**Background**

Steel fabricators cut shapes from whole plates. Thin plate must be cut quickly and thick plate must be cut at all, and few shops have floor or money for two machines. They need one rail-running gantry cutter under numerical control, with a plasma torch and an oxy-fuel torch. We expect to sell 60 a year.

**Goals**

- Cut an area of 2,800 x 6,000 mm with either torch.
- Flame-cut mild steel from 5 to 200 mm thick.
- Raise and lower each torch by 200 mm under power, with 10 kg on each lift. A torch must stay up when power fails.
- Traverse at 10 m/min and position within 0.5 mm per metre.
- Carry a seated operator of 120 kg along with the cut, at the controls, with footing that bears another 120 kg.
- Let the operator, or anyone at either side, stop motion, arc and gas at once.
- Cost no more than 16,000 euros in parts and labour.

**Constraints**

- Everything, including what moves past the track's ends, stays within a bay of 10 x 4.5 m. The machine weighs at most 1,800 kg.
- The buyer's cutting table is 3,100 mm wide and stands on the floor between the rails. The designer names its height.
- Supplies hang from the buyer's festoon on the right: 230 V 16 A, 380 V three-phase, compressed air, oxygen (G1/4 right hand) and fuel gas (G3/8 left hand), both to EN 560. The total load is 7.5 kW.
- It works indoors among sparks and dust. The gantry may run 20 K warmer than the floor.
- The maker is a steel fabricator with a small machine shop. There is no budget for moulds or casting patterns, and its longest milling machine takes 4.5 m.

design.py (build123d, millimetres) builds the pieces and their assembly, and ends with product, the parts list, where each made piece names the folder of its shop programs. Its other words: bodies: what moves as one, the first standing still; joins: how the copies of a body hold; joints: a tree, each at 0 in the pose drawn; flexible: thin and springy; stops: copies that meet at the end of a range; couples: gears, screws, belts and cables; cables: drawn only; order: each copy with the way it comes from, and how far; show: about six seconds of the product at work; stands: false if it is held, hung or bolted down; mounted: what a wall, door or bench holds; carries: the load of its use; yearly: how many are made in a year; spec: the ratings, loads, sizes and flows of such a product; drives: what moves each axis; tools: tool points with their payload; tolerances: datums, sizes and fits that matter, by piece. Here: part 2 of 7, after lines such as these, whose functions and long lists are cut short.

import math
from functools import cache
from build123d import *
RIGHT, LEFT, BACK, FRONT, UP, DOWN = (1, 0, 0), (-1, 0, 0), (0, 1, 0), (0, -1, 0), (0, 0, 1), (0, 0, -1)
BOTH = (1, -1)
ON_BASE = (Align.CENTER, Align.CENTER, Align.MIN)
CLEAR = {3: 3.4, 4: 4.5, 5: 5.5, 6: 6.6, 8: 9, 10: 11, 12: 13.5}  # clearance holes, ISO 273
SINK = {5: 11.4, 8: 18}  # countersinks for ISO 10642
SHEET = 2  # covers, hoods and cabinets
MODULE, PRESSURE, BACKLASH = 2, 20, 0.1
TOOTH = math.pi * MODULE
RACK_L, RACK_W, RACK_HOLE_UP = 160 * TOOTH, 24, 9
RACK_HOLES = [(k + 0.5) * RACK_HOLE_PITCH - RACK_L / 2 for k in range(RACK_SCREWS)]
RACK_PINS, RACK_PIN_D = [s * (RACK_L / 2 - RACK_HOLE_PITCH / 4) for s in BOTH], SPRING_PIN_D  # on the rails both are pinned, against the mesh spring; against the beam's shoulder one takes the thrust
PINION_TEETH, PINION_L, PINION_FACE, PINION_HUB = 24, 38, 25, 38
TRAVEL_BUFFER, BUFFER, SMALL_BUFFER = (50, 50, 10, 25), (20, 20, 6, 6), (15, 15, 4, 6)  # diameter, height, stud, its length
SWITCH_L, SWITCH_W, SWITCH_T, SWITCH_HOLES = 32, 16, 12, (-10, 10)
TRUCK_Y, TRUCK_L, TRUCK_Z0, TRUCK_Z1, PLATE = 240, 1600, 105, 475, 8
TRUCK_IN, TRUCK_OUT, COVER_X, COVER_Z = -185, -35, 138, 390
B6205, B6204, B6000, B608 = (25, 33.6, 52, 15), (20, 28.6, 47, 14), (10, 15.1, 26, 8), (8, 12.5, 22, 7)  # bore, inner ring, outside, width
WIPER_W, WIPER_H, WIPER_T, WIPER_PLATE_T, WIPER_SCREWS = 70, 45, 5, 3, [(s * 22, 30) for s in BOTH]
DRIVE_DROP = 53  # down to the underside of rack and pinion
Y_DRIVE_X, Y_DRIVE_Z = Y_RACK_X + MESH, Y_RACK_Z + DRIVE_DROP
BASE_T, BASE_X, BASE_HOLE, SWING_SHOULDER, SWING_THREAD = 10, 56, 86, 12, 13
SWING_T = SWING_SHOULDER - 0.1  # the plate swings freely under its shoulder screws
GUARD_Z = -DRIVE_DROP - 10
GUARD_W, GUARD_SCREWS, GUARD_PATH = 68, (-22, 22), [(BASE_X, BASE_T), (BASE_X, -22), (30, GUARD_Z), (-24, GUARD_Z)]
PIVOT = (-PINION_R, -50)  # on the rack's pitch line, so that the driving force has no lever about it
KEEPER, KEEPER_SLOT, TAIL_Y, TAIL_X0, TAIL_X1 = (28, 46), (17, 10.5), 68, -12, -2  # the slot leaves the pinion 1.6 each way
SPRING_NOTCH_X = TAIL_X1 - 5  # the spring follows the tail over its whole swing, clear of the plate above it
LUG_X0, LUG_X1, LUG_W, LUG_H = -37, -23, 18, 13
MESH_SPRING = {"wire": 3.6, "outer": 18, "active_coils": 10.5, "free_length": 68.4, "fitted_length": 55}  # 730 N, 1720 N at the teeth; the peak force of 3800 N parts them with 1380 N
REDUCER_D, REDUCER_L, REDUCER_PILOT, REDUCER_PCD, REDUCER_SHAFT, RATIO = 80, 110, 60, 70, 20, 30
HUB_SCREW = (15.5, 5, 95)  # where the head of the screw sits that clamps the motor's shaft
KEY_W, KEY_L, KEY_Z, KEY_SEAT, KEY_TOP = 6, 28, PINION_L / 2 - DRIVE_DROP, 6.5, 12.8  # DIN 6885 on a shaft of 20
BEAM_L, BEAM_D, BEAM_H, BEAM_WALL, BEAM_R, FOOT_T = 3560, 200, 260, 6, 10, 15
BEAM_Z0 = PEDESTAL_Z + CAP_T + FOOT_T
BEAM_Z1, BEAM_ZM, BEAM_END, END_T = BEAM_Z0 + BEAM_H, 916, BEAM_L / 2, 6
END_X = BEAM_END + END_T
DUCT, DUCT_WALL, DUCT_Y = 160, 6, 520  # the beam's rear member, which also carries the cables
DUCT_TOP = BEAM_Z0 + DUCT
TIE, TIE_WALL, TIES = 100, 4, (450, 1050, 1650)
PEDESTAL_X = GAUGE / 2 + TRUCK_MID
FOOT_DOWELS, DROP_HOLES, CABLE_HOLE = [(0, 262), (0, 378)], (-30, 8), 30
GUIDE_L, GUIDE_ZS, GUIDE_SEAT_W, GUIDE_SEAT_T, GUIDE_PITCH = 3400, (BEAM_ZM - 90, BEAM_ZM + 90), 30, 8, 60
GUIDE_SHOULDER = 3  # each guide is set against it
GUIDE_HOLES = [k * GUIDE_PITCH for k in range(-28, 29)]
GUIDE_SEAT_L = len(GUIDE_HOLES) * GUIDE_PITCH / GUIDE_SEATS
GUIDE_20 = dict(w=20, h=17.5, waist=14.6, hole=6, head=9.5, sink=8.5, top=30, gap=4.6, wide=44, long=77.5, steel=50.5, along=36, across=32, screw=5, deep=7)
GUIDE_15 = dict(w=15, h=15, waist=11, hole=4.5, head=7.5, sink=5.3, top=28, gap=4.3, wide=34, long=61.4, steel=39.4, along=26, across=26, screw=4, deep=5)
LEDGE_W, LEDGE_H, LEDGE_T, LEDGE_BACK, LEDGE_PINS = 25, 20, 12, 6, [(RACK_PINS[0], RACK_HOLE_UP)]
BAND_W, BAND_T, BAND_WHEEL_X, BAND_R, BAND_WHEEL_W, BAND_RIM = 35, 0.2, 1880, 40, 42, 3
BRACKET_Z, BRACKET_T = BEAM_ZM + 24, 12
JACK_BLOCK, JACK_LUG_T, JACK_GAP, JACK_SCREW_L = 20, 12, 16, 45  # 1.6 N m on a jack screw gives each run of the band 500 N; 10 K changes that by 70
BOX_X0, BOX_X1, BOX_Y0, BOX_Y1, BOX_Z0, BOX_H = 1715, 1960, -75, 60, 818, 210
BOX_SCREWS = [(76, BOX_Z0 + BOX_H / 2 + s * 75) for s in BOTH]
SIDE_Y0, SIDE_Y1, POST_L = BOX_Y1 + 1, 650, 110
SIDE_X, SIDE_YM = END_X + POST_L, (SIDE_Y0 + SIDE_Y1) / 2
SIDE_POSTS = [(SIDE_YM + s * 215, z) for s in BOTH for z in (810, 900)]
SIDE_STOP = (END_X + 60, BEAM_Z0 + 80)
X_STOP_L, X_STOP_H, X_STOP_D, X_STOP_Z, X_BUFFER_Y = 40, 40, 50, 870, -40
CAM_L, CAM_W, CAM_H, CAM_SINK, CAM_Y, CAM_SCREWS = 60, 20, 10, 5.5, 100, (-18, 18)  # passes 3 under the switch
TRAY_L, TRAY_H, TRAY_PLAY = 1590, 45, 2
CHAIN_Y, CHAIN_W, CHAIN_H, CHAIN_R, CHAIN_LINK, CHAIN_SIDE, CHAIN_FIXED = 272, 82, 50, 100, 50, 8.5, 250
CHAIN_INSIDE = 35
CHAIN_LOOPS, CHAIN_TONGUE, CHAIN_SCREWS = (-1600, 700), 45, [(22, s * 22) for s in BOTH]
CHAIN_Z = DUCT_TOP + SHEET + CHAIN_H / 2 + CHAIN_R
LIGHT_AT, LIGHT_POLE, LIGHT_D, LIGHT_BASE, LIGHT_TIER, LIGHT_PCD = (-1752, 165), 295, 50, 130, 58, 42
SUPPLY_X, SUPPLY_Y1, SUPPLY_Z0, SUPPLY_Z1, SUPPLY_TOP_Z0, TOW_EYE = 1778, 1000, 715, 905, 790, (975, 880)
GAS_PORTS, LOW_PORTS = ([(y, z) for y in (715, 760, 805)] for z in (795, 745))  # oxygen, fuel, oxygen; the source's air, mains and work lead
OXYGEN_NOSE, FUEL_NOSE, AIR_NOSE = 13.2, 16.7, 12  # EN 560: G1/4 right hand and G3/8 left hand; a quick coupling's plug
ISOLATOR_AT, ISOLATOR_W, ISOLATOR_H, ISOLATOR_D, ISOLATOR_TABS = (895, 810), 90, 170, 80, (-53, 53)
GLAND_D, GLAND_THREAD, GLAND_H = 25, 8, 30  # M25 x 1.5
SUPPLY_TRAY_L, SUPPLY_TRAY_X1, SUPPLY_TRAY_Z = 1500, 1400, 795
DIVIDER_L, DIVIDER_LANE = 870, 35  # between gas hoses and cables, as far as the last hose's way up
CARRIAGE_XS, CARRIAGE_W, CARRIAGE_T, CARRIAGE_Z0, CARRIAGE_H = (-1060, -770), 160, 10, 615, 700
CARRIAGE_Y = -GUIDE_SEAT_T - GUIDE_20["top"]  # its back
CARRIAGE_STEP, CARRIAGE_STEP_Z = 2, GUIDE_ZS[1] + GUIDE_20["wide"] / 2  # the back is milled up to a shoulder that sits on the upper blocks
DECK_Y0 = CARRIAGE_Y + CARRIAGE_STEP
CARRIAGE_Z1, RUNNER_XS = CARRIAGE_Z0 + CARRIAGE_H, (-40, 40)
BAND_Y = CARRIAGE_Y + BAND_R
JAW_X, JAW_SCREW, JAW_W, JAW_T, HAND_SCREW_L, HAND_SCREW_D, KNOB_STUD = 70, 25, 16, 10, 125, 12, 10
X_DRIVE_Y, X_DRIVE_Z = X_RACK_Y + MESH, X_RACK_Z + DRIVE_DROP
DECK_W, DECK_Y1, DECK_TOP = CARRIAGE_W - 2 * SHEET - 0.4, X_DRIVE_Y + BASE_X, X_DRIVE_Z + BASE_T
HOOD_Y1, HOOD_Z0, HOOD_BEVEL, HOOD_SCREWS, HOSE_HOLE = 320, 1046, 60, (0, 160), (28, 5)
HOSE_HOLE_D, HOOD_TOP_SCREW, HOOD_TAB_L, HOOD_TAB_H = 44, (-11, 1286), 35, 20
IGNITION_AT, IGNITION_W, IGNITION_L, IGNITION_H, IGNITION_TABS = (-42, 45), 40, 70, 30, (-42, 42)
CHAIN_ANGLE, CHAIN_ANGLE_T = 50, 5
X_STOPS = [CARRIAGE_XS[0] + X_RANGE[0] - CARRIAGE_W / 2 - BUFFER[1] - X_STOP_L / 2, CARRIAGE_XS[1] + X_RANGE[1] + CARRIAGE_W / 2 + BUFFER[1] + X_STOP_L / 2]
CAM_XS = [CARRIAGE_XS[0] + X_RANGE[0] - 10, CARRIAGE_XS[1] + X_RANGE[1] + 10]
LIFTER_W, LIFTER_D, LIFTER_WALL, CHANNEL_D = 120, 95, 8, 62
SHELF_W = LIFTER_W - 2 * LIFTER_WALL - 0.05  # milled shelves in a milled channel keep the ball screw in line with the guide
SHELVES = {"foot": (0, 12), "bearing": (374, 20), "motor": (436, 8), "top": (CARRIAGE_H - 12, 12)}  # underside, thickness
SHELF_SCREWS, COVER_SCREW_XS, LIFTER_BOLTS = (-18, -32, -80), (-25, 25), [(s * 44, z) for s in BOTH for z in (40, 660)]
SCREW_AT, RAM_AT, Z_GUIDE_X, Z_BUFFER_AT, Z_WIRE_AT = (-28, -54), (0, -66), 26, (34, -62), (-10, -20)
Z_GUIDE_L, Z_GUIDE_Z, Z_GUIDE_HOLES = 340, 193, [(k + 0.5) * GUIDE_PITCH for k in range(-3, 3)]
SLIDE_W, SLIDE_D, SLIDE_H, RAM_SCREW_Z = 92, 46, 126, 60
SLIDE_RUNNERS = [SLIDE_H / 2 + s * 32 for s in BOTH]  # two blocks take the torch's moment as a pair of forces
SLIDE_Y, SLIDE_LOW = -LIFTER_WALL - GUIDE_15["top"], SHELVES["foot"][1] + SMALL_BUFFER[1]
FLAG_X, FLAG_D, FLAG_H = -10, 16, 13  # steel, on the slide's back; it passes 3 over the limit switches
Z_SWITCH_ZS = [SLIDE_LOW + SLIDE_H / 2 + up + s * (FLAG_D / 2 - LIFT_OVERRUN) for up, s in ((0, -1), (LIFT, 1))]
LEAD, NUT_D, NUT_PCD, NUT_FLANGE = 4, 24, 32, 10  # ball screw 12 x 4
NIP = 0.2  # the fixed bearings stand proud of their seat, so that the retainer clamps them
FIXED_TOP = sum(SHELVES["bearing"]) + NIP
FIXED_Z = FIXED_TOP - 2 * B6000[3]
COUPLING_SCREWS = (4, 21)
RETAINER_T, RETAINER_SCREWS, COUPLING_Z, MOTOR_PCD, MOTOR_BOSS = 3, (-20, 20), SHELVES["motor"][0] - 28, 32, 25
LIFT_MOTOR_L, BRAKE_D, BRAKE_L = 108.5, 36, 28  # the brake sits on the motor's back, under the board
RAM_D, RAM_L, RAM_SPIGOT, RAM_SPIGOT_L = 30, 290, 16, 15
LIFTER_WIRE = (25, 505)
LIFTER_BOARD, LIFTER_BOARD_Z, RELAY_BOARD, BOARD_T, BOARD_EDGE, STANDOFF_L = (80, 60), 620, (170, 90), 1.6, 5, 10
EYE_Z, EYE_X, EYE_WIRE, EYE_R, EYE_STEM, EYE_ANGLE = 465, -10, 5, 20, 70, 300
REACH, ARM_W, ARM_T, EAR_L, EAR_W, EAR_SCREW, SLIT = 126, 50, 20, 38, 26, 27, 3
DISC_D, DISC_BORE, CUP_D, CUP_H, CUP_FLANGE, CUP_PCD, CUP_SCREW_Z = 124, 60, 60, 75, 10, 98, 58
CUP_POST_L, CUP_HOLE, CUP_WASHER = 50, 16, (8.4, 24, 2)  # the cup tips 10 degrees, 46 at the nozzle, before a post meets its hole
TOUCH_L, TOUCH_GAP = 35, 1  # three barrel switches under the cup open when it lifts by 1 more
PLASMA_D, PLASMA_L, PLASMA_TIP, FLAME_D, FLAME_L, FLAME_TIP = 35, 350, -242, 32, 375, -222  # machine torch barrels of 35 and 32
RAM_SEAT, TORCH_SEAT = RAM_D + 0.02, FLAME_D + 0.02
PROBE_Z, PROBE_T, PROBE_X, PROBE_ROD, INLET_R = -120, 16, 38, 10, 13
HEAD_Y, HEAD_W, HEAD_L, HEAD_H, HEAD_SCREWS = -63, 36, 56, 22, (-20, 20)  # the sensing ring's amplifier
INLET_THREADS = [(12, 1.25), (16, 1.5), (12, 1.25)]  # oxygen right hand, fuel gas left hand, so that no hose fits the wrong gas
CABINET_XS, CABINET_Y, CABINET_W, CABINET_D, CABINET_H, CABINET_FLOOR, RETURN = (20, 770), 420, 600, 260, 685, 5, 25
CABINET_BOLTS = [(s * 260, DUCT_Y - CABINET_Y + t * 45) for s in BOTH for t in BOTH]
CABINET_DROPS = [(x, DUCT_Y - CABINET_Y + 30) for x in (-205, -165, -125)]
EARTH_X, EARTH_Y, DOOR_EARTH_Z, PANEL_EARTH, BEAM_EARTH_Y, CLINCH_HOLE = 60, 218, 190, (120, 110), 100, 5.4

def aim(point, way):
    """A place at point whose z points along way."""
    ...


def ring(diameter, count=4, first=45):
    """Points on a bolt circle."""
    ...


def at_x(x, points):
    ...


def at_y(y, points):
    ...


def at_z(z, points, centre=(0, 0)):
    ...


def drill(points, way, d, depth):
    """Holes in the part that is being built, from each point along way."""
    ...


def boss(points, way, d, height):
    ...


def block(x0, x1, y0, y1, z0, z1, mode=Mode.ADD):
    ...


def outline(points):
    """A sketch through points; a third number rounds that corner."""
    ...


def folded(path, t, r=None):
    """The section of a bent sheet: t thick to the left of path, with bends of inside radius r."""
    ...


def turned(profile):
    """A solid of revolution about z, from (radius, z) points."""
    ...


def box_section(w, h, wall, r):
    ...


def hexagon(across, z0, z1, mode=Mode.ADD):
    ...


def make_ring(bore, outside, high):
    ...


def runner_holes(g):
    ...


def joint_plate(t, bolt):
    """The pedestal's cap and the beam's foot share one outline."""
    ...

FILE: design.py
def wiper_blank(z0, t):
    with BuildPart() as blank:
        with BuildSketch():
            with Locations((0, (z0 + WIPER_H) / 2)):
                RectangleRounded(WIPER_W, WIPER_H - z0, 2)
        extrude(amount=t)
        drill(at_z(0, WIPER_SCREWS), UP, CLEAR[5], t)
    return blank.part


def make_wiper():
    return wiper_blank(0, WIPER_T)


def make_wiper_plate():
    return wiper_blank(12, WIPER_PLATE_T)


# Rack drives
def drive_holes(place):
    """What the plate that a drive hangs from has for it."""
    drill([(place * Pos(0, 0, 0)).position], UP, BASE_HOLE, BASE_T)
    drill([(place * Pos(*p)).position for p in (PIVOT, KEEPER)], UP, 8, BASE_T)
    drill([(place * Pos(BASE_X, y, BASE_T / 2)).position for y in GUARD_SCREWS], place.position - (place * Pos(1, 0)).position, 5, 11)


def make_drive_base():
    with BuildPart() as base:
        x0, x1, y0, y1, notch = TRUCK_OUT - Y_DRIVE_X, BASE_X, -70, 78, TAIL_Y - 9
        extrude(outline([(x0, y0), (x1, y0, 20), (x1, notch, 5), (SPRING_NOTCH_X, notch, 5), (SPRING_NOTCH_X, y1, 3), (x0, y1)]), amount=BASE_T, dir=UP)
        drive_holes(Location())
    return base.part


def make_pinion_guard():
    with BuildPart() as guard:
        extrude(Plane.XZ * folded(GUARD_PATH, SHEET), amount=GUARD_W / 2, both=True)
        drill([(BASE_X, y, BASE_T / 2) for y in GUARD_SCREWS], RIGHT, CLEAR[5], SHEET)
    return guard.part


def make_guard_cheek():
    _, knee, heel, toe = GUARD_PATH
    top, over_rack = -SWING_SHOULDER - 2, RACK_W + 6 - DRIVE_DROP
    round_the_rack = [(toe[0], GUARD_Z + 6), (-19, GUARD_Z + 6), (-19, over_rack), (-42, over_rack, 2), (-42, top, 2), (BASE_X, top)]
    with BuildPart() as cheek:
        extrude(Plane.XZ * outline([(*knee, SHEET), (*heel, SHEET), toe, *round_the_rack]), amount=SHEET / 2, both=True)
    return cheek.part


def make_spring_lug():
    with BuildPart() as lug:
        block(LUG_X0, LUG_X1, TAIL_Y - LUG_W / 2, TAIL_Y + LUG_W / 2, -LUG_H, 0)
        drill([(LUG_X0, TAIL_Y, -SWING_T / 2)], RIGHT, 6, LUG_X1 - LUG_X0)
    return lug.part


def make_swing_plate():
    coil = MESH_SPRING["outer"] / 2
    r, y, tip, low = REDUCER_D / 2 + 2, TAIL_Y - coil - 2, TAIL_Y + coil, PIVOT[1] - 14
    swing = math.degrees(math.atan2(KEEPER[1] - PIVOT[1], KEEPER[0] - PIVOT[0])) + 90
    with BuildPart() as plate:
        shape = [(-r, low, 10), (PIVOT[0] + 16, low, 10), (r, -35, 10), (r, y, 6), (TAIL_X1, y, 1), (TAIL_X1, tip, 1), (TAIL_X0, tip, 1), (TAIL_X0, y, 3), (-r, 35, 10)]
        extrude(outline(shape), amount=SWING_T, dir=DOWN)
        drill([(0, 0, 0)], DOWN, REDUCER_PILOT + 0.03, SWING_T)
        drill(at_z(0, ring(REDUCER_PCD)), DOWN, CLEAR[6], SWING_T)
        drill([(*PIVOT, 0)], DOWN, 10, SWING_T)
        with BuildSketch():
            with Locations(KEEPER):
                SlotOverall(*KEEPER_SLOT, rotation=swing)
        extrude(amount=-SWING_T, mode=Mode.SUBTRACT)
        drill([(TAIL_X0, TAIL_Y, -SWING_T / 2)], RIGHT, 8, TAIL_X1 - TAIL_X0)
    return plate.part


def gear_outline(teeth):
    pitch_r = MODULE * teeth / 2
    base_r, root_r, tip_r = pitch_r * math.cos(math.radians(PRESSURE)), pitch_r - 1.25 * MODULE, pitch_r + MODULE
    involute = lambda r: math.tan(math.acos(base_r / r)) - math.acos(base_r / r)
    half = lambda r: (TOOTH / 4 - BACKLASH / 2) / pitch_r + involute(pitch_r) - involute(max(r, base_r))
    spot = lambda r, a: (r * math.cos(a), r * math.sin(a))
    radii, step = [base_r + (tip_r - base_r) * k / 4 for k in range(5)], 2 * math.pi / teeth
    with BuildSketch() as sketch:
        with BuildLine():
            for a in (k * step for k in range(teeth)):
                for s in BOTH:
                    Line(spot(root_r, a + s * half(root_r)), spot(base_r, a + s * half(base_r)))
                    Spline([spot(r, a + s * half(r)) for r in radii])
                ThreePointArc(spot(tip_r, a - half(tip_r)), spot(tip_r, a), spot(tip_r, a + half(tip_r)))
                ThreePointArc(spot(root_r, a + half(root_r)), spot(root_r, a + step / 2), spot(root_r, a + step - half(root_r)))
        make_face()
    return sketch.sketch


def make_pinion():
    with BuildPart() as pinion:
        extrude(gear_outline(PINION_TEETH), amount=PINION_FACE, dir=UP)
        Cylinder(PINION_HUB / 2, PINION_L, align=ON_BASE)
        drill([(0, 0, 0)], UP, REDUCER_SHAFT, PINION_L)
        with Locations((0, 0, PINION_L - 0.5)):
            Cone(REDUCER_SHAFT / 2, REDUCER_SHAFT / 2 + 0.5, 0.5, align=ON_BASE, mode=Mode.SUBTRACT)
        block(0, KEY_TOP, -KEY_W / 2, KEY_W / 2, 0, PINION_L, Mode.SUBTRACT)
    return pinion.part


def key_shape(high):
    with BuildPart() as key:
        with BuildSketch(Plane.YZ.offset(KEY_SEAT)):
            with Locations((0, KEY_Z)):
                SlotOverall(KEY_L, KEY_W, rotation=90)
        extrude(amount=high)
    return key.part


def make_key():
    return key_shape(KEY_W)


def make_reducer_housing(servo):
    flange, pilot, pcd, _, _, screw = servo
    r = REDUCER_D / 2
    with BuildPart() as housing:
        add(turned([(12.6, -3), (REDUCER_PILOT / 2, -3), (REDUCER_PILOT / 2, 0), (r, 0), (r, 22), (r - 1, 23), (r, 24), (r, 70), (r - 1, 71), (r, 72), (r, REDUCER_L - 15), (12.6, REDUCER_L - 15)]))
        with BuildSketch(Plane.XY.offset(REDUCER_L - 15)):
            RectangleRounded(REDUCER_D, REDUCER_D, 5)
        extrude(amount=15)
        drill([(0, 0, 20)], UP, 58, 50)  # the planets' room
        drill([(0, 0, 70)], UP, 48, REDUCER_L)
        drill([HUB_SCREW], BACK, 10, REDUCER_D)  # the key's way to the clamp screw
        drill([(0, 0, REDUCER_L)], DOWN, pilot + 0.03, 4)
        drill(at_z(0, ring(REDUCER_PCD)), UP, 6, 11)
        drill(at_z(REDUCER_L, ring(pcd)), DOWN, screw, 12)
    return housing.part


def make_reducer_output():
    r, end, shoulder = REDUCER_SHAFT / 2 - 0.005, 0.5 - DRIVE_DROP, PINION_L - DRIVE_DROP
    with BuildPart() as shaft:
        add(turned([(0, end), (r - 0.5, end), (r, end + 0.5), (r, shoulder), (12.5, shoulder), (12.5, 20.1), (28, 20.1), (28, 55), (0, 55)]))
        add(key_shape(KEY_W), mode=Mode.SUBTRACT)
        drill([(0, 0, end)], UP, 8, 17)
    return shaft.part


def make_reducer_input(servo):
    with BuildPart() as hub:
        add(turned([(0, 55.1), (6, 55.1), (6, 64), (23.9, 64), (23.9, 80), (22, 80), (22, REDUCER_L - 5), (0, REDUCER_L - 5)]))
        drill([(0, 0, REDUCER_L)], DOWN, servo[3], 32)
        block(0, 22, -0.75, 0.75, 84, REDUCER_L, Mode.SUBTRACT)
        drill([HUB_SCREW], BACK, 9, 22)
        drill([HUB_SCREW], FRONT, CLEAR[5], HUB_SCREW[1])
        drill([HUB_SCREW], FRONT, 5, 30)
    return hub.part


def make_servo_stator(servo):
    flange, pilot, pcd, shaft, length, screw = servo
    with BuildPart() as motor:
        with BuildSketch():
            RectangleRounded(flange, flange, 5)
        extrude(amount=length - 22)
        with BuildSketch(Plane.XY.offset(8)):  # flutes that leave room for the screws
            with Locations(*ring(pcd + 12)):
                Circle(12)
        extrude(amount=length, mode=Mode.SUBTRACT)
        boss([(0, 0, length - 22)], UP, flange - 10, 22)  # encoder cap
        fillet(motor.edges().group_by(Axis.Z)[-1], 3)
        boss([(0, 0, 0)], DOWN, pilot, 3)
        block(-flange / 2 - 10, -flange / 2, -12, 12, length - 48, length - 26)  # power socket
        block(-flange / 2 - 6, 8 - flange / 2, -9, 9, length - 19, length - 4)  # encoder socket
        drill([(0, 0, -3)], UP, shaft + 0.2, length - 8)
        drill([(0, 0, 14)], UP, 0.55 * flange + 1, length - 48)
        drill(at_z(0, ring(pcd)), UP, CLEAR[screw], 8)
    return motor.part


def make_servo_rotor(servo):
    flange, _, _, shaft, length, _ = servo
    r, drum = shaft / 2, 0.275 * flange
    return turned([(0, -30), (r - 0.5, -30), (r, -29.5), (r, 14.1), (drum, 14.1), (drum, length - 34.1), (r, length - 34.1), (r, length - 12), (0, length - 12)])


# Beam
X_STOP_BOLTS = [(10, s * 10) for s in BOTH]


def make_beam():
    with BuildPart() as beam:
        extrude(Plane.YZ * Pos(BEAM_D / 2, BEAM_Z0 + BEAM_H / 2) * box_section(BEAM_D, BEAM_H, BEAM_WALL, BEAM_R), amount=BEAM_END, both=True)
        drill([(x + s * a, 0, X_STOP_Z + b) for x, s in zip(X_STOPS, BOTH) for a, b in X_STOP_BOLTS], BACK, 6, BEAM_WALL)
        drill([(x + a, CAM_Y, BEAM_Z1) for x in CAM_XS for a in CAM_SCREWS] + at_z(BEAM_Z1, ring(LIGHT_PCD), LIGHT_AT), DOWN, 5, BEAM_WALL)
        drill([(*LIGHT_AT, BEAM_Z1)], DOWN, 14, BEAM_WALL)
    return beam.part


BEAM_EARTH = (CABINET_XS[0] + EARTH_X, CABINET_Y + BEAM_EARTH_Y, DUCT_TOP)


def make_rear_beam():
    with BuildPart() as beam:
        extrude(Plane.YZ * Pos(DUCT_Y, BEAM_Z0 + DUCT / 2) * box_section(DUCT, DUCT, DUCT_WALL, BEAM_R), amount=BEAM_END, both=True)
        for x in CABINET_XS:
            drill(at_z(DUCT_TOP, CABINET_BOLTS, (x, CABINET_Y)), DOWN, 6, DUCT_WALL)
            drill(at_z(DUCT_TOP, CABINET_DROPS, (x, CABINET_Y)), DOWN, CABLE_HOLE, DUCT_WALL)
        drill([(s * (PEDESTAL_X + x), DUCT_Y, BEAM_Z0) for s in BOTH for x in DROP_HOLES], UP, CABLE_HOLE, DUCT_WALL)
        drill([BEAM_EARTH], DOWN, 6, DUCT_WALL)
    return beam.part


TIE_L = DUCT_Y - DUCT / 2 - BEAM_D


def make_cross_tie():
    with BuildPart() as tie:
        extrude(Plane.XZ * box_section(TIE, TIE, TIE_WALL, 2 * TIE_WALL), amount=TIE_L, dir=BACK)
        drill([(0, TIE_L / 2, -TIE / 2)], UP, 8.5, TIE_WALL)  # vent
    return tie.part


def make_beam_foot():
    return joint_plate(FOOT_T, CLEAR[12])


def make_beam_end():
    with BuildPart() as plate:
        with BuildSketch(Plane.YZ):
            with Locations((BEAM_D / 2, BEAM_Z0 + BEAM_H / 2)):
                RectangleRounded(BEAM_D, BEAM_H, BEAM_R)
            with Locations((BAND_Y + BAND_R, BEAM_ZM)):
                RectangleRounded(12, BAND_W + 7, 3, mode=Mode.SUBTRACT)
        extrude(amount=END_T / 2, both=True)
        drill(at_x(-END_T / 2, BOX_SCREWS + [p for p in SIDE_POSTS if p[0] < BEAM_D]), RIGHT, 6, END_T)
        drill([(-END_T / 2, LIGHT_AT[1], 860)], RIGHT, 36, END_T)
    return plate.part


def make_rear_beam_end():
    with BuildPart() as plate:
        with BuildSketch(Plane.YZ):
            with Locations((DUCT_Y, BEAM_Z0 + DUCT / 2)):
                RectangleRounded(DUCT, DUCT, BEAM_R)
                Circle(40, mode=Mode.SUBTRACT)
        extrude(amount=END_T / 2, both=True)
        drill(at_x(-END_T / 2, [p for p in SIDE_POSTS if p[0] > BEAM_D]), RIGHT, 6, END_T)
    return plate.part


def make_guide_seat():
    end = GUIDE_SEAT_L / 2
    with BuildPart() as seat:
        Box(GUIDE_SEAT_L, GUIDE_SEAT_W, GUIDE_SEAT_T, align=ON_BASE)
        block(-end, end, -GUIDE_SEAT_W / 2, -GUIDE_20["w"] / 2, 0, GUIDE_SEAT_T + GUIDE_SHOULDER)
        drill([(x, 0, 0) for x in GUIDE_HOLES if abs(x) < end], UP, GUIDE_20["screw"], GUIDE_SEAT_T)
    return seat.part


def make_rack_ledge():
    end = RACK_L / 2
    with BuildPart() as ledge:
        block(-end, end, -LEDGE_BACK, LEDGE_W - LEDGE_BACK, -LEDGE_T, 0)
        block(-end, end, -LEDGE_BACK, 0, 0, LEDGE_H - LEDGE_T)  # the shoulder for the rack's back
        drill([(x, RACK_HOLE_UP, 0) for x in RACK_HOLES], DOWN, 6, LEDGE_T)
        drill(at_z(0, LEDGE_PINS), DOWN, RACK_PIN_D, LEDGE_T)
    return ledge.part


def make_band_bracket():
    with BuildPart() as bracket:
        x = BAND_WHEEL_X - END_X
        extrude(outline([(0, 8), (x - 30, BAND_Y - 20), (x + 30, BAND_Y - 20, 12), (x + 30, BAND_Y + 20, 12), (0, BOX_Y1 - 6)]), amount=BRACKET_T / 2, both=True)
        with BuildSketch():
            with Locations((x, BAND_Y)):
                SlotOverall(28, CLEAR[8])  # the jack screw tightens the band, then the nut is set
        extrude(amount=BRACKET_T, both=True, mode=Mode.SUBTRACT)
    return bracket.part


def make_jack_block():
    with BuildPart() as jack:
        Box(JACK_BLOCK, JACK_BLOCK, JACK_BLOCK, align=ON_BASE)
        drill([(0, 0, 0)], UP, CLEAR[8], JACK_BLOCK)
    return jack.part


def make_jack_lug():
    with BuildPart() as lug:
        block(-JACK_LUG_T, 0, -JACK_BLOCK / 2, JACK_BLOCK / 2, 0, JACK_BLOCK)
        drill([(0, 0, JACK_BLOCK / 2)], LEFT, 8, JACK_LUG_T)
    return lug.part


BAND_GROOVE = (49.5, (BAND_WHEEL_W + B6204[3]) / 2, 1.85)  # DIN 472, 47 x 1.75: diameter, start, width


def make_band_wheel():
    r, seat, w, rim, (groove, z, wide) = BAND_R - BAND_T, B6204[2] / 2, BAND_WHEEL_W, BAND_RIM, BAND_GROOVE
    bore = [(seat + 0.5, w), (seat, w - 0.5), (seat, z + wide), (groove / 2, z + wide), (groove / 2, z), (seat, z), (seat, z - B6204[3]), (seat - 3, z - B6204[3]), (seat - 3, 0)]
    return turned([(r + rim, 0), (r + rim, rim), (r, rim), (r, w - rim), (r + rim, w - rim), (r + rim, w), *bore])


def make_steel_band():
    with BuildPart() as band:
        with BuildSketch():
            SlotCenterToCenter(2 * BAND_WHEEL_X, 2 * BAND_R)
            SlotCenterToCenter(2 * BAND_WHEEL_X, 2 * (BAND_R - BAND_T), mode=Mode.SUBTRACT)
        extrude(amount=BAND_W / 2, both=True)
    return band.part


def make_end_box():
    path = [(BOX_X0, BOX_Y0 + 15), (BOX_X0, BOX_Y0), (BOX_X1, BOX_Y0), (BOX_X1, BOX_Y1)]
    with BuildPart() as box:
        extrude(folded([(x - END_X, y) for x, y in path], SHEET), amount=BOX_H / 2, both=True)
    return box.part


def make_end_box_back():
    with BuildPart() as box:
        extrude(folded([(BOX_X1 - SHEET - END_X, BOX_Y1), (SHEET, BOX_Y1), (SHEET, BOX_Y1 + 26)], SHEET), amount=BOX_H / 2, both=True)
        drill(at_x(0, [(y, z - BOX_Z0 - BOX_H / 2) for y, z in BOX_SCREWS]), RIGHT, CLEAR[6], SHEET)
    return box.part


def make_end_box_lid():
    x0, x1, y0, y1, guide = BOX_X0 + SHEET - END_X, BOX_X1 - SHEET - END_X, BOX_Y0 + SHEET, BOX_Y1 - SHEET, -1
    with BuildPart() as lid:
        extrude(outline([(x0, y0, SHEET), (x1, y0, SHEET), (x1, y1), (1, y1), (1, guide), (x0, guide)]), amount=SHEET / 2, both=True)
    return lid.part


SIDE_Z0, SIDE_Z1, SIDE_X0 = BEAM_Z0 + 4, DUCT_TOP, END_X + 4


def make_side_cover():
    with BuildPart() as cover:
        path = [(SIDE_X0 - SIDE_X, SIDE_Z1), (0, SIDE_Z1), (0, SIDE_Z0), (-68, SIDE_Z0)]
        extrude(Plane.XZ * folded(path, SHEET), amount=(SIDE_Y1 - SIDE_Y0) / 2, both=True)
        drill(at_x(0, [(y - SIDE_YM, z) for y, z in SIDE_POSTS]), RIGHT, CLEAR[6], SHEET)
    return cover.part


def make_stop_button_plate():
    with BuildPart() as plate:
        extrude(Plane.XZ * outline([(SIDE_X0 - SIDE_X, SIDE_Z0), (0, SIDE_Z0, SHEET), (0, SIDE_Z1, SHEET), (SIDE_X0 - SIDE_X, SIDE_Z1)]), amount=SHEET / 2, both=True)
        drill([(SIDE_STOP[0] - SIDE_X, -SHEET / 2, SIDE_STOP[1])], BACK, 22.3, SHEET)
    return plate.part


def make_buffer_block():
    with BuildPart() as stop:
        block(-X_STOP_L / 2, X_STOP_L / 2, -X_STOP_D, 0, -X_STOP_H / 2, X_STOP_H / 2)
        drill(at_y(0, X_STOP_BOLTS), FRONT, CLEAR[6], X_STOP_D)
        drill([(X_STOP_L / 2, X_BUFFER_Y, 0)], LEFT, BUFFER[2], 9)
    return stop.part


def make_limit_cam():
    with BuildPart() as cam:
        Box(CAM_L, CAM_W, CAM_H, align=ON_BASE)
        with Locations(*[(x, 0, CAM_H) for x in CAM_SCREWS]):
            CounterBoreHole(CLEAR[5] / 2, 5, CAM_SINK)
    return cam.part


TRAY_X, TRAY_W = BEAM_END - TRAY_L / 2, CHAIN_W + 2 * (TRAY_PLAY + SHEET)


def trough(length):
    y = TRAY_W / 2
    with BuildPart() as tray:
        extrude(Plane.YZ * folded([(-y, TRAY_H), (-y, 0), (y, 0), (y, TRAY_H)], SHEET), amount=length / 2, both=True)
    return tray.part


def make_chain_tray():
    with BuildPart() as tray:
        add(trough(TRAY_L))
        drill([(CHAIN_FIXED - TRAY_X - x, y, 0) for x, y in CHAIN_SCREWS], UP, CLEAR[5], SHEET)
    return tray.part


def make_chain_bend():
    """The links of a drag chain that lie in its bend. The centre is the origin; both runs go toward +x."""
    h, w, run, bar = CHAIN_H / 2, CHAIN_W / 2, (2 * CHAIN_LINK, CHAIN_LINK), (CHAIN_H - CHAIN_INSIDE - 1) / 2
    pins = [Pos(x, CHAIN_R) * Rot(0, 0, 90) for x in run] + [Rot(0, 0, 90 + 30 * k) * Pos(CHAIN_R, 0) for k in range(7)] + [Pos(x, -CHAIN_R) * Rot(0, 0, -90) for x in run[::-1]]
    with BuildSketch() as side:
        with BuildLine() as middle:
            Line((run[0], CHAIN_R), (0, CHAIN_R))
            CenterArc((0, 0), CHAIN_R, 90, 180)
            Line((0, -CHAIN_R), (run[0], -CHAIN_R))
        SlotArc(middle.wire(), CHAIN_H)
        with Locations(*pins[1:-1]):  # the gaps between the links
            with Locations((h, 17), (-h, 17)):
                Rectangle(12, 4, mode=Mode.SUBTRACT)
    with BuildSketch() as heads:
        with Locations(*pins):
            Circle(8)
    with BuildSketch() as bars:
        with Locations(*pins[1:-1]):
            with Locations((h - 0.5 - bar / 2, 0), (0.5 + bar / 2 - h, 0)):
                Rectangle(bar, 14)
    with BuildPart() as chain:
        for s in BOTH:
            extrude(Plane.XZ.offset(s * (w - CHAIN_SIDE + 0.5)) * side.sketch, amount=s * (CHAIN_SIDE - 2.5), dir=FRONT)
            extrude(Plane.XZ.offset(s * (w - 2)) * heads.sketch, amount=s * 2, dir=FRONT)
        extrude(Plane.XZ * bars.sketch, amount=w - CHAIN_SIDE + 1, both=True)
    return chain.part


def make_chain_end():
    """The chain leaves toward -x; the foot lies on z = 0."""
    w = CHAIN_W / 2 - 2
    with BuildPart() as end:
        extrude(Plane.XZ * outline([(0, 0), (CHAIN_TONGUE, 0), (CHAIN_TONGUE, CHAIN_H / 2, 10), (20, CHAIN_H, 10), (0, CHAIN_H)]), amount=w, both=True)
        block(0, CHAIN_TONGUE, 3.5 - w, w - 3.5, 2.5, CHAIN_H, Mode.SUBTRACT)
        drill(at_z(0, CHAIN_SCREWS), UP, CLEAR[5], 2.5)
    return end.part


def make_light_pole():
    with BuildPart() as pole:
        add(turned([(5.5, -8), (6.9, -8), (6.9, 0), (28, 0), (28, 5), (14, 5), (12, 25), (9, 25), (9, LIGHT_POLE - 20), (LIGHT_D / 2, LIGHT_POLE), (LIGHT_D / 2, LIGHT_POLE + LIGHT_BASE), (0, LIGHT_POLE + LIGHT_BASE), (0, LIGHT_POLE), (5.5, LIGHT_POLE)]))
        drill(at_z(0, ring(LIGHT_PCD)), UP, CLEAR[5], 5)
    return pole.part


@cache
def make_light_tier():
    r = LIGHT_D / 2
    return turned([(0, 0), (r - 1, 0), (r, 2), (r, LIGHT_TIER - 2), (r - 1, LIGHT_TIER), (0, LIGHT_TIER)])


def make_light_cap():
    return turned([(0, 0), (LIGHT_D / 2, 0), (LIGHT_D / 2, 14, 8), (0, 14)])


# Supplies
def make_supply_tray():
    return trough(SUPPLY_TRAY_L)


def make_tray_divider():
    with BuildPart() as divider:
        Box(DIVIDER_L, SHEET, TRAY_H - SHEET, align=ON_BASE)
    return divider.part


ISOLATOR_SCREWS = [(ISOLATOR_AT[0] + y, ISOLATOR_AT[1]) for y in ISOLATOR_TABS]


def make_supply_plate():
    """Its outer face lies on z = 0."""
    y0 = DUCT_Y + DUCT / 2
    shape = [(y0, SUPPLY_TOP_Z0), (y0 + 45, SUPPLY_TOP_Z0, 10), (y0 + 85, SUPPLY_Z0, 10), (SUPPLY_Y1, SUPPLY_Z0, 20), (SUPPLY_Y1, SUPPLY_Z1, 20), (y0, SUPPLY_Z1)]
    with BuildPart() as plate:
        extrude(outline(shape), amount=PLATE, dir=DOWN)
        drill(at_z(0, GAS_PORTS + LOW_PORTS[:1] + [TOW_EYE]), DOWN, 16.5, PLATE)  # the festoon's tow chain takes the pull off the hoses
        drill(at_z(0, LOW_PORTS[1:] + [ISOLATOR_AT]), DOWN, GLAND_D, PLATE)
        drill(at_z(0, ISOLATOR_SCREWS), DOWN, 5, PLATE)
    return plate.part


def make_inlet(nose):
    """A bulkhead fitting with the buyer's connection above z = 0 and a barb below."""
    with BuildPart() as inlet:
        hexagon(22, 0, 8)
        boss([(0, 0, 8)], UP, nose, 14)
        boss([(0, 0, 0)], DOWN, 16, 20)
        boss([(0, 0, -20)], DOWN, 8, 18)
        drill([(0, 0, -38)], UP, 5, 60)
        if nose == FUEL_NOSE:  # the notch that marks a left-hand thread
            add(make_ring(23, 26, 1).moved(Pos(0, 0, 3.5)), mode=Mode.SUBTRACT)
    return inlet.part


def make_isolator():
    with BuildPart() as box:
        with BuildSketch():
            RectangleRounded(ISOLATOR_W, ISOLATOR_H, 8)
        extrude(amount=ISOLATOR_D)
        with BuildSketch():
            SlotCenterToCenter(2 * ISOLATOR_TABS[1], 16)
        extrude(amount=4)
        drill([(x, 0, 0) for x in ISOLATOR_TABS], UP, CLEAR[5], 4)
    return box.part


def make_isolator_handle():
    with BuildPart() as handle:
        Cylinder(28, 12, align=ON_BASE)
        block(-6, 6, -27, 27, 12, 32)
        drill([(-6, 18, 22)], RIGHT, 8, 12)  # for a padlock
    return handle.part


def make_mains_inlet():  # IEC 60309, 16 A
    with BuildPart() as inlet:
        with BuildSketch():
            RectangleRounded(66, 66, 6)
        extrude(amount=6)
        boss([(0, 0, 6)], UP, 52, 50)
        drill([(0, 0, 56)], DOWN, 44, 38)
        boss(at_z(18, ring(17.5, 3, 90)), UP, 5, 28)
    return inlet.part


# Carriages
RUNNER_SCREWS = [(x + a, z + b) for x in RUNNER_XS for z in GUIDE_ZS for a, b in runner_holes(GUIDE_20)]
JAW_HOLES = [(s * JAW_X, BEAM_ZM + t * JAW_SCREW) for s in BOTH for t in BOTH]
X_DRIVE = Pos(0, X_DRIVE_Y, 0) * Rot(0, 0, 90)


def make_carriage_plate():
    front = CARRIAGE_Y - CARRIAGE_T
    with BuildPart() as plate:
        block(-CARRIAGE_W / 2, CARRIAGE_W / 2, front, DECK_Y0, CARRIAGE_Z0, CARRIAGE_Z1)
        block(-CARRIAGE_W / 2, CARRIAGE_W / 2, CARRIAGE_Y, DECK_Y0, CARRIAGE_Z0, CARRIAGE_STEP_Z, Mode.SUBTRACT)
        with Locations(*[aim(p, FRONT) for p in at_y(front, RUNNER_SCREWS)]):
            CounterSinkHole(CLEAR[5] / 2, SINK[5] / 2, CARRIAGE_T, 90)
        drill(at_y(front, JAW_HOLES + [(x, CARRIAGE_Z0 + z) for x, z in LIFTER_BOLTS]), BACK, CLEAR[6], DECK_Y0 - front)
        drill([(LIFTER_WIRE[0], front, CARRIAGE_Z0 + LIFTER_WIRE[1])], BACK, 20, DECK_Y0 - front)
    return plate.part


def make_carriage_deck():
    x, notch = DECK_W / 2, TAIL_Y - 9
    with BuildPart() as deck:
        y = X_DRIVE_Y + SPRING_NOTCH_X
        extrude(outline([(-x, DECK_Y0), (x, DECK_Y0), (x, DECK_Y1, 5), (-notch, DECK_Y1, 5), (-notch, y, 5), (-x, y, 3)]), amount=BASE_T, dir=UP)
        drive_holes(X_DRIVE)
        drill([(a, CAM_Y, 0) for a in SWITCH_HOLES], UP, 3, BASE_T)
        drill([(40, CAM_Y, 0)], UP, 12, BASE_T)
        drill(at_z(0, [(0, y) for y in IGNITION_TABS], IGNITION_AT), UP, 4, BASE_T)
        for s in BOTH:
            drill([(s * x, y, BASE_T / 2) for y in HOOD_SCREWS], (-s, 0, 0), 5, 12)
    return deck.part


def make_carriage_gusset():
    with BuildPart() as gusset:
        extrude(Plane.YZ * outline([(0, 0), (120, 0), (120, 15), (15, 150), (0, 150)]), amount=PLATE / 2, both=True)
    return gusset.part


def make_hood_tab():
    with BuildPart() as tab:
        block(-PLATE / 2, PLATE / 2, 0, HOOD_TAB_L, -HOOD_TAB_H / 2, HOOD_TAB_H / 2)
        drill([(-PLATE / 2, HOOD_TOP_SCREW[0] - DECK_Y0, 0)], RIGHT, 5, PLATE)
    return tab.part


def make_ignition_unit():
    with BuildPart() as unit:
        Box(IGNITION_W, IGNITION_L, IGNITION_H, align=ON_BASE)
        with BuildSketch():
            SlotCenterToCenter(2 * IGNITION_TABS[1], 14, rotation=90)
        extrude(amount=3)
        boss([(0, -15, IGNITION_H)], UP, 12, 15)  # high-voltage socket
        drill([(0, y, 0) for y in IGNITION_TABS], UP, CLEAR[4], 3)
    return unit.part


def make_band_jaw():
    with BuildPart() as jaw:
        with BuildSketch():
            RectangleRounded(JAW_W, 2 * JAW_SCREW + JAW_W, 3)
        extrude(amount=JAW_T)
        drill([(0, s * JAW_SCREW, 0) for s in BOTH], UP, 6, JAW_T)
    return jaw.part


HAND_THREAD = CARRIAGE_T + JAW_T


def make_hand_screw():
    r, top = HAND_SCREW_D / 2, HAND_SCREW_L + KNOB_STUD
    return turned([(0, -HAND_THREAD), (2.4, -HAND_THREAD), (3, 0.6 - HAND_THREAD), (3, 0), (r, 0), (r, HAND_SCREW_L), (3, HAND_SCREW_L), (3, top - 0.6), (2.4, top), (0, top)])


def make_star_knob():  # DIN 6336, 32
    with BuildPart() as knob:
        add(turned([(0, 0), (6, 0), (6, 8), (16, 12), (16, 21, 2), (0, 21)]))
        drill(at_z(0, ring(36, 7, 0)), UP, 9, 21)
        drill([(0, 0, 0)], UP, 6, 12)
    return knob.part


HOOD_PATH = [(HOOD_Y1, HOOD_Z0), (HOOD_Y1, CARRIAGE_Z1 - HOOD_BEVEL), (HOOD_Y1 - HOOD_BEVEL, CARRIAGE_Z1), (DECK_Y0 + 0.5, CARRIAGE_Z1)]
HOOD_HOLES = [(y, X_DRIVE_Z + BASE_T / 2) for y in HOOD_SCREWS] + [HOOD_TOP_SCREW]
CHAIN_TOP = CHAIN_Z + CHAIN_R


def make_hood():
    with BuildPart() as hood:
        extrude(Plane.YZ * folded(HOOD_PATH, SHEET), amount=CARRIAGE_W / 2 - SHEET, both=True)
        drill([(*HOSE_HOLE, CARRIAGE_Z1)], DOWN, HOSE_HOLE_D, SHEET)
    return hood.part


def make_hood_side(window=False):
    low, knee, top, front = HOOD_PATH
    notch = [(CAM_Y - 16, HOOD_Z0), (CAM_Y - 16, BEAM_Z1 + CAM_H + 4), (CAM_Y + 16, BEAM_Z1 + CAM_H + 4), (CAM_Y + 16, HOOD_Z0)]  # passes the limit cam
    with BuildPart() as side:
        extrude(Plane.YZ * outline([low, (*knee, 2 * SHEET), (*top, 2 * SHEET), front, (front[0], HOOD_Z0), *notch]), amount=SHEET / 2, both=True)
        drill(at_x(-SHEET / 2, HOOD_HOLES), RIGHT, CLEAR[5], SHEET)
        if window:
            with BuildSketch(Plane.YZ):
                with Locations((CHAIN_Y - 6, CHAIN_TOP + 3)):
                    RectangleRounded(CHAIN_W + 6, CHAIN_H - 6, 6)
            extrude(amount=SHEET, both=True, mode=Mode.SUBTRACT)
    return side.part


def make_hood_chain_side():
    return make_hood_side(window=True)


def make_chain_bracket():
    a, t = CHAIN_ANGLE, CHAIN_ANGLE_T
    with BuildPart() as bracket:
        extrude(Plane.XZ * outline([(0, 0), (a, 0), (a, -t), (t, -t), (t, -a), (0, -a)]), amount=CHAIN_W / 2, both=True)
        drill([(a - x, y, 0) for x, y in CHAIN_SCREWS], DOWN, 5, t)
    return bracket.part


# Lifters
SHELF_SCREW_ZS = [z + t / 2 for z, t in SHELVES.values()]
LID_SCREWS = [(x, z) for x in COVER_SCREW_XS for z in (SHELF_SCREW_ZS[0], SHELF_SCREW_ZS[-1])]


def board_holes(size):
    return [(s * (size[0] / 2 - BOARD_EDGE), t * (size[1] / 2 - BOARD_EDGE)) for s in BOTH for t in BOTH]


def make_lifter_body():
    x, t = LIFTER_W / 2, LIFTER_WALL
    with BuildPart() as body:
        block(-x, x, -CHANNEL_D, 0, 0, CARRIAGE_H)
        block(t - x, x - t, -CHANNEL_D, -t, 0, CARRIAGE_H, Mode.SUBTRACT)
        drill(at_y(0, LIFTER_BOLTS), FRONT, 6, t)
        drill([(Z_GUIDE_X, 0, Z_GUIDE_Z + z) for z in Z_GUIDE_HOLES], FRONT, GUIDE_15["screw"], t)
        drill([(a, 0, LIFTER_BOARD_Z + b) for a, b in board_holes(LIFTER_BOARD)], FRONT, 3, t)
        drill([(FLAG_X, 0, z + a) for z in Z_SWITCH_ZS for a in SWITCH_HOLES], FRONT, 3, t)
        drill(at_y(0, [LIFTER_WIRE]), FRONT, 20, t)
        for s in BOTH:
            drill([(s * x, y, z) for y in SHELF_SCREWS[:2] for z in SHELF_SCREW_ZS], (-s, 0, 0), CLEAR[4], t)
    return body.part


def make_corner_post():
    with BuildPart() as post:
        block(-LIFTER_WALL / 2, LIFTER_WALL / 2, -LIFTER_D, -CHANNEL_D, 0, CARRIAGE_H)
        drill([(-LIFTER_WALL / 2, SHELF_SCREWS[2], z) for z in SHELF_SCREW_ZS], RIGHT, CLEAR[4], LIFTER_WALL)
    return post.part


def shelf(kind):
    """The blank of a plate across the lifter, with the holes in its edges."""
    t = SHELVES[kind][1]
    with BuildPart() as plate:
        block(-SHELF_W / 2, SHELF_W / 2, -LIFTER_D, -LIFTER_WALL, 0, t)
        for s in BOTH:
            drill([(s * SHELF_W / 2, y, t / 2) for y in SHELF_SCREWS], (-s, 0, 0), 4, 10)
        if kind in ("foot", "top"):
            drill([(x, -LIFTER_D, t / 2) for x in COVER_SCREW_XS], BACK, 4, 9)
        else:
            drill([(*Z_WIRE_AT, 0)], UP, 14, t)
        if kind in ("foot", "bearing"):
            drill([(*Z_BUFFER_AT, 0)], UP, SMALL_BUFFER[2], t)
    return plate.part


def make_lifter_foot():
    t = SHELVES["foot"][1]
    with BuildPart() as foot:
        add(shelf("foot"))
        drill([(*RAM_AT, 0)], UP, RAM_D + 1, t)
        drill([(*SCREW_AT, t)], DOWN, B608[2], B608[3] + 0.5)
        drill([(*SCREW_AT, 0)], UP, 16, t)
    return foot.part


def make_bearing_shelf():
    t = SHELVES["bearing"][1]
    with BuildPart() as plate:
        add(shelf("bearing"))
        drill([(*SCREW_AT, t)], DOWN, B6000[2], 2 * B6000[3] - NIP)
        drill([(*SCREW_AT, 0)], UP, 20, t)
        drill([(SCREW_AT[0], SCREW_AT[1] + y, t) for y in RETAINER_SCREWS], DOWN, 4, 10)
    return plate.part


def make_motor_shelf():
    t = SHELVES["motor"][1]
    with BuildPart() as plate:
        add(shelf("motor"))
        drill([(*SCREW_AT, 0)], UP, MOTOR_BOSS + 0.1, t)
        drill(at_z(0, ring(MOTOR_PCD), SCREW_AT), UP, CLEAR[4], t)
    return plate.part


def make_lifter_top():
    return shelf("top")


def make_bearing_retainer():
    with BuildPart() as plate:
        with BuildSketch():
            RectangleRounded(32, 52, 8)
        extrude(amount=RETAINER_T)
        drill([(0, 0, 0)], UP, 22, RETAINER_T)
        drill([(0, y, 0) for y in RETAINER_SCREWS], UP, CLEAR[4], RETAINER_T)
    return plate.part

def make_lifter_cover():
    with BuildPart() as cover:
        block(-LIFTER_W / 2, LIFTER_W / 2, -LIFTER_D - SHEET, -LIFTER_D, 0, CARRIAGE_H)
        drill(at_y(-LIFTER_D, LID_SCREWS), FRONT, CLEAR[4], SHEET)
        drill([(EYE_X, -LIFTER_D, EYE_Z)], FRONT, CLEAR[5], SHEET)
    return cover.part


def make_hose_eye():
    with BuildPart() as eye:
        with BuildLine() as path:
            stem = Line((0, 0), (0, -EYE_STEM))
            JernArc(stem @ 1, stem % 1, EYE_R, EYE_ANGLE)
        with BuildSketch(Plane.XZ):
            Circle(EYE_WIRE / 2)
        sweep(path=path.wire())
    return eye.part


SLIDE_SCREWS = [(Z_GUIDE_X + b, z + a) for z in SLIDE_RUNNERS for a, b in runner_holes(GUIDE_15)]


def make_slide():
    with BuildPart() as slide:
        block(-SLIDE_W / 2, SLIDE_W / 2, SLIDE_Y - SLIDE_D, SLIDE_Y, 0, SLIDE_H)
        drill([(*SCREW_AT, SLIDE_H)], DOWN, NUT_D + 0.2, 32)
        drill([(*SCREW_AT, 0)], UP, 14, SLIDE_H)
        drill(at_z(SLIDE_H, ring(NUT_PCD), SCREW_AT), DOWN, 4, 12)
        drill([(*RAM_AT, 0)], UP, RAM_SPIGOT, RAM_SPIGOT_L + 1)
        drill([(*RAM_AT, 0)], UP, CLEAR[8], SLIDE_H)
        drill([(*RAM_AT, RAM_SCREW_Z)], UP, 15, SLIDE_H)
        drill(at_y(SLIDE_Y, SLIDE_SCREWS), FRONT, CLEAR[4], SLIDE_D)
        drill([(FLAG_X, SLIDE_Y, SLIDE_H / 2)], FRONT, 5, 9)
    return slide.part


def make_switch_flag():
    with BuildPart() as flag:
        Cylinder(FLAG_D / 2, FLAG_H, align=ON_BASE)
        with Locations((0, 0, FLAG_H)):
            CounterSinkHole(CLEAR[5] / 2, SINK[5] / 2, FLAG_H, 90)
    return flag.part


def make_ram():
    r, spigot, top = RAM_D / 2, RAM_SPIGOT / 2 - 0.015, RAM_L + RAM_SPIGOT_L
    with BuildPart() as ram:
        add(turned([(0, 0), (r - 1, 0), (r, 1), (r, RAM_L), (spigot, RAM_L), (spigot, top - 1), (spigot - 1, top), (0, top)]))
        drill([(0, 0, top)], DOWN, 8, 18)
    return ram.part


def make_ball_screw():
    low, thread = SHELVES["foot"][1], FIXED_TOP + 10
    return turned([(0, low - 9), (3.5, low - 9), (4, low - 8.5), (4, low), (6, low), (6, FIXED_Z), (5, FIXED_Z), (5, thread), (4, thread), (4, thread + 14.5), (3.5, thread + 15), (0, thread + 15)])


def make_ball_nut():
    with BuildPart() as nut:
        Cylinder(20, NUT_FLANGE, align=ON_BASE)
        Box(30, 40, NUT_FLANGE, align=ON_BASE, mode=Mode.INTERSECT)
        boss([(0, 0, 0)], DOWN, NUT_D, 30)
        drill([(0, 0, NUT_FLANGE)], DOWN, 12.4, 40)
        drill(at_z(0, ring(NUT_PCD) + ring(NUT_PCD, 2, 90)), UP, CLEAR[4], NUT_FLANGE)
    return nut.part


def make_coupling():
    with BuildPart() as coupling:
        add(turned([(4, 0), (10, 0), (10, 8), (8.5, 8), (8.5, 17), (10, 17), (10, 25), (4, 25)]))
        drill([(0, 0, z) for z in COUPLING_SCREWS], FRONT, 4, 10)
    return coupling.part


def make_lift_motor():
    with BuildPart() as motor:
        add(turned([(4.1, -2.5), (MOTOR_BOSS / 2, -2.5), (MOTOR_BOSS / 2, 0), (21, 0), (21, 41), (20, 41.5), (20.9, 42), (20.9, LIFT_MOTOR_L, 2), (BRAKE_D / 2, LIFT_MOTOR_L), (BRAKE_D / 2, LIFT_MOTOR_L + BRAKE_L, 2), (0, LIFT_MOTOR_L + BRAKE_L), (0, 12), (4.1, 12)]))
        drill(at_z(0, ring(MOTOR_PCD)), UP, 4, 8)
    return motor.part


def make_lift_motor_shaft():
    return turned([(0, -22), (3.5, -22), (4, -21.5), (4, 11.9), (0, 11.9)])


def make_board(size):
    with BuildPart() as board:
        Box(*size, BOARD_T, align=ON_BASE)
        drill(at_z(0, board_holes(size)), UP, 3.2, BOARD_T)
    return board.part


def make_lifter_board():
    return make_board(LIFTER_BOARD)


def make_relay_board():
    return make_board(RELAY_BOARD)


# Torches and their holders
def split_clamp(y, way, bore, t, slit):
    """A bore at y, slit through the ear that points along way, with its screw across the slit."""
    drill([(0, y, 0)], UP, bore, t)
    if slit:
        block(-SLIT / 2, SLIT / 2, y, y + way * EAR_L, 0, t, Mode.SUBTRACT)
    drill([(0, y + way * EAR_SCREW, t / 2)], RIGHT, CLEAR[6], EAR_W / 2)
    drill([(0, y + way * EAR_SCREW, t / 2)], LEFT, 6, EAR_W / 2)


def ear(y, way):
    """The corners of a clamp's ear, from the right side round to the left."""
    half = [(ARM_W / 2, y + way * 10, 8), (EAR_W / 2, y + way * 20, 4), (EAR_W / 2, y + way * EAR_L, 3)]
    return (half + [(-a, b, r) for a, b, r in half[::-1]])[::way]


TOUCH_SPOTS = ring(CUP_PCD, 3, 90)


def make_touch_switch():
    return turned([(0, -TOUCH_L), (4, -TOUCH_L), (4, -0.4), (3.6, 0), (0, 0)])


def make_plasma_arm(slit=True):
    with BuildPart() as arm:
        with BuildSketch() as plan:
            add(outline(ear(0, 1) + [(-ARM_W / 2, -REACH), (ARM_W / 2, -REACH)]))
            with Locations((0, -REACH)):
                Circle(DISC_D / 2)
            fillet([v for v in plan.vertices() if abs(abs(v.X) - ARM_W / 2) < 0.01 and v.Y < 0], 15)
        extrude(amount=ARM_T)
        split_clamp(0, 1, RAM_SEAT, ARM_T, slit)
        drill([(0, -REACH, 0)], UP, DISC_BORE, ARM_T)
        drill(at_z(0, ring(CUP_PCD, 3, -90), (0, -REACH)), UP, 6, ARM_T)
        drill(at_z(0, TOUCH_SPOTS, (0, -REACH)), UP, 8, ARM_T)  # M8 x 1
    return arm.part


CUP_SET_SCREWS = [(x / (CUP_D / 2), y / (CUP_D / 2), 0) for x, y in ring(CUP_D, 4, -30)[:2]]


def make_breakaway_cup():
    r, bore, pilot = CUP_D / 2, PLASMA_D / 2 + 0.05, DISC_BORE / 2 - 0.1
    with BuildPart() as cup:
        add(turned([(bore, -4), (pilot - 3, -4), (pilot, -1), (pilot, 0), (DISC_D / 2, 0), (DISC_D / 2, CUP_FLANGE - 1), (DISC_D / 2 - 1, CUP_FLANGE), (r, CUP_FLANGE), (r, CUP_H - 8), (r - 8, CUP_H), (bore + 1, CUP_H), (bore, CUP_H - 1)]))
        drill(at_z(0, ring(CUP_PCD, 3, -90)), UP, CUP_HOLE, CUP_FLANGE)
        for way in CUP_SET_SCREWS:
            drill([(0, 0, CUP_SCREW_Z)], way, 8, r)
    return cup.part


def make_plasma_torch():
    r = PLASMA_D / 2
    return turned([(0, 75), (r, 75), (r, 110), (r - 1, 111), (r - 1, 116), (r, 117), (r, PLASMA_L - 12), (11, PLASMA_L), (0, PLASMA_L)])


def make_plasma_nozzle():
    r = PLASMA_D / 2
    return turned([(0.8, 0), (3, 0), (12, 16), (14, 18), (14, 34), (r - 1, 40), (r - 1, 75), (0.8, 75)])


def make_flame_arm(slit=True):
    with BuildPart() as arm:
        extrude(outline(ear(0, 1) + ear(-REACH, -1)), amount=ARM_T, dir=UP)
        split_clamp(0, 1, RAM_SEAT, ARM_T, slit)
        split_clamp(-REACH, -1, TORCH_SEAT, ARM_T, slit)
        drill([(0, HEAD_Y + y, 0) for y in HEAD_SCREWS], UP, 4, 10)
    return arm.part


def make_probe_bracket(slit=True):
    x = PROBE_X + 14
    with BuildPart() as bracket:
        extrude(outline(ear(0, -1)[1:-1] + [(ARM_W / 2, -14, 4), (x, -14, 8), (x, 14, 8), (ARM_W / 2, 14, 4), (12, 24, 8), (-12, 24, 8), (-ARM_W / 2, 14, 4), (-x, 14, 8), (-x, -14, 8), (-ARM_W / 2, -14, 4)]), amount=PROBE_T, dir=UP)
        split_clamp(0, -1, TORCH_SEAT, PROBE_T, slit)
        for s in BOTH:
            drill([(s * PROBE_X, 0, 0)], UP, PROBE_ROD + 0.1, PROBE_T)
            drill([(s * x, 0, PROBE_T / 2)], (-s, 0, 0), 5, x - PROBE_X)
    return bracket.part


FLAME_INLETS, FLAME_KNOBS = ring(2 * INLET_R, 3, 90), [((0.7, -0.7, 0), 352), ((0.7, -0.7, 0), 318), ((-0.7, -0.7, 0), 335)]


def make_flame_torch():
    r = FLAME_D / 2
    with BuildPart() as torch:
        add(turned([(0, 55), (12, 55), (r, 62), (r, FLAME_L - 80), (23, FLAME_L - 72), (23, FLAME_L), (0, FLAME_L)]))
        hexagon(26, 38, 55)
        for inlet, (d, _) in zip(FLAME_INLETS, INLET_THREADS):
            boss([(*inlet, FLAME_L)], UP, d, 10)
        for way, z in FLAME_KNOBS:  # needle valves for fuel, preheat and cutting oxygen
            boss([(0, 0, z)], way, 12, 42)
            boss([Vector(0, 0, z) + Vector(way).normalized() * 40], way, 24, 11)
    return torch.part


def make_flame_nozzle():
    return turned([(0.7, 0), (4.5, 0), (7.5, 14), (7.5, 38), (0.7, 38)])


def make_arrester(thread):
    return turned([(thread / 2, 0), (9.5, 0), (10, 2), (10, 50), (8, 54), (4, 54), (4, 70), (2.5, 70), (2.5, 11), (thread / 2, 11)])
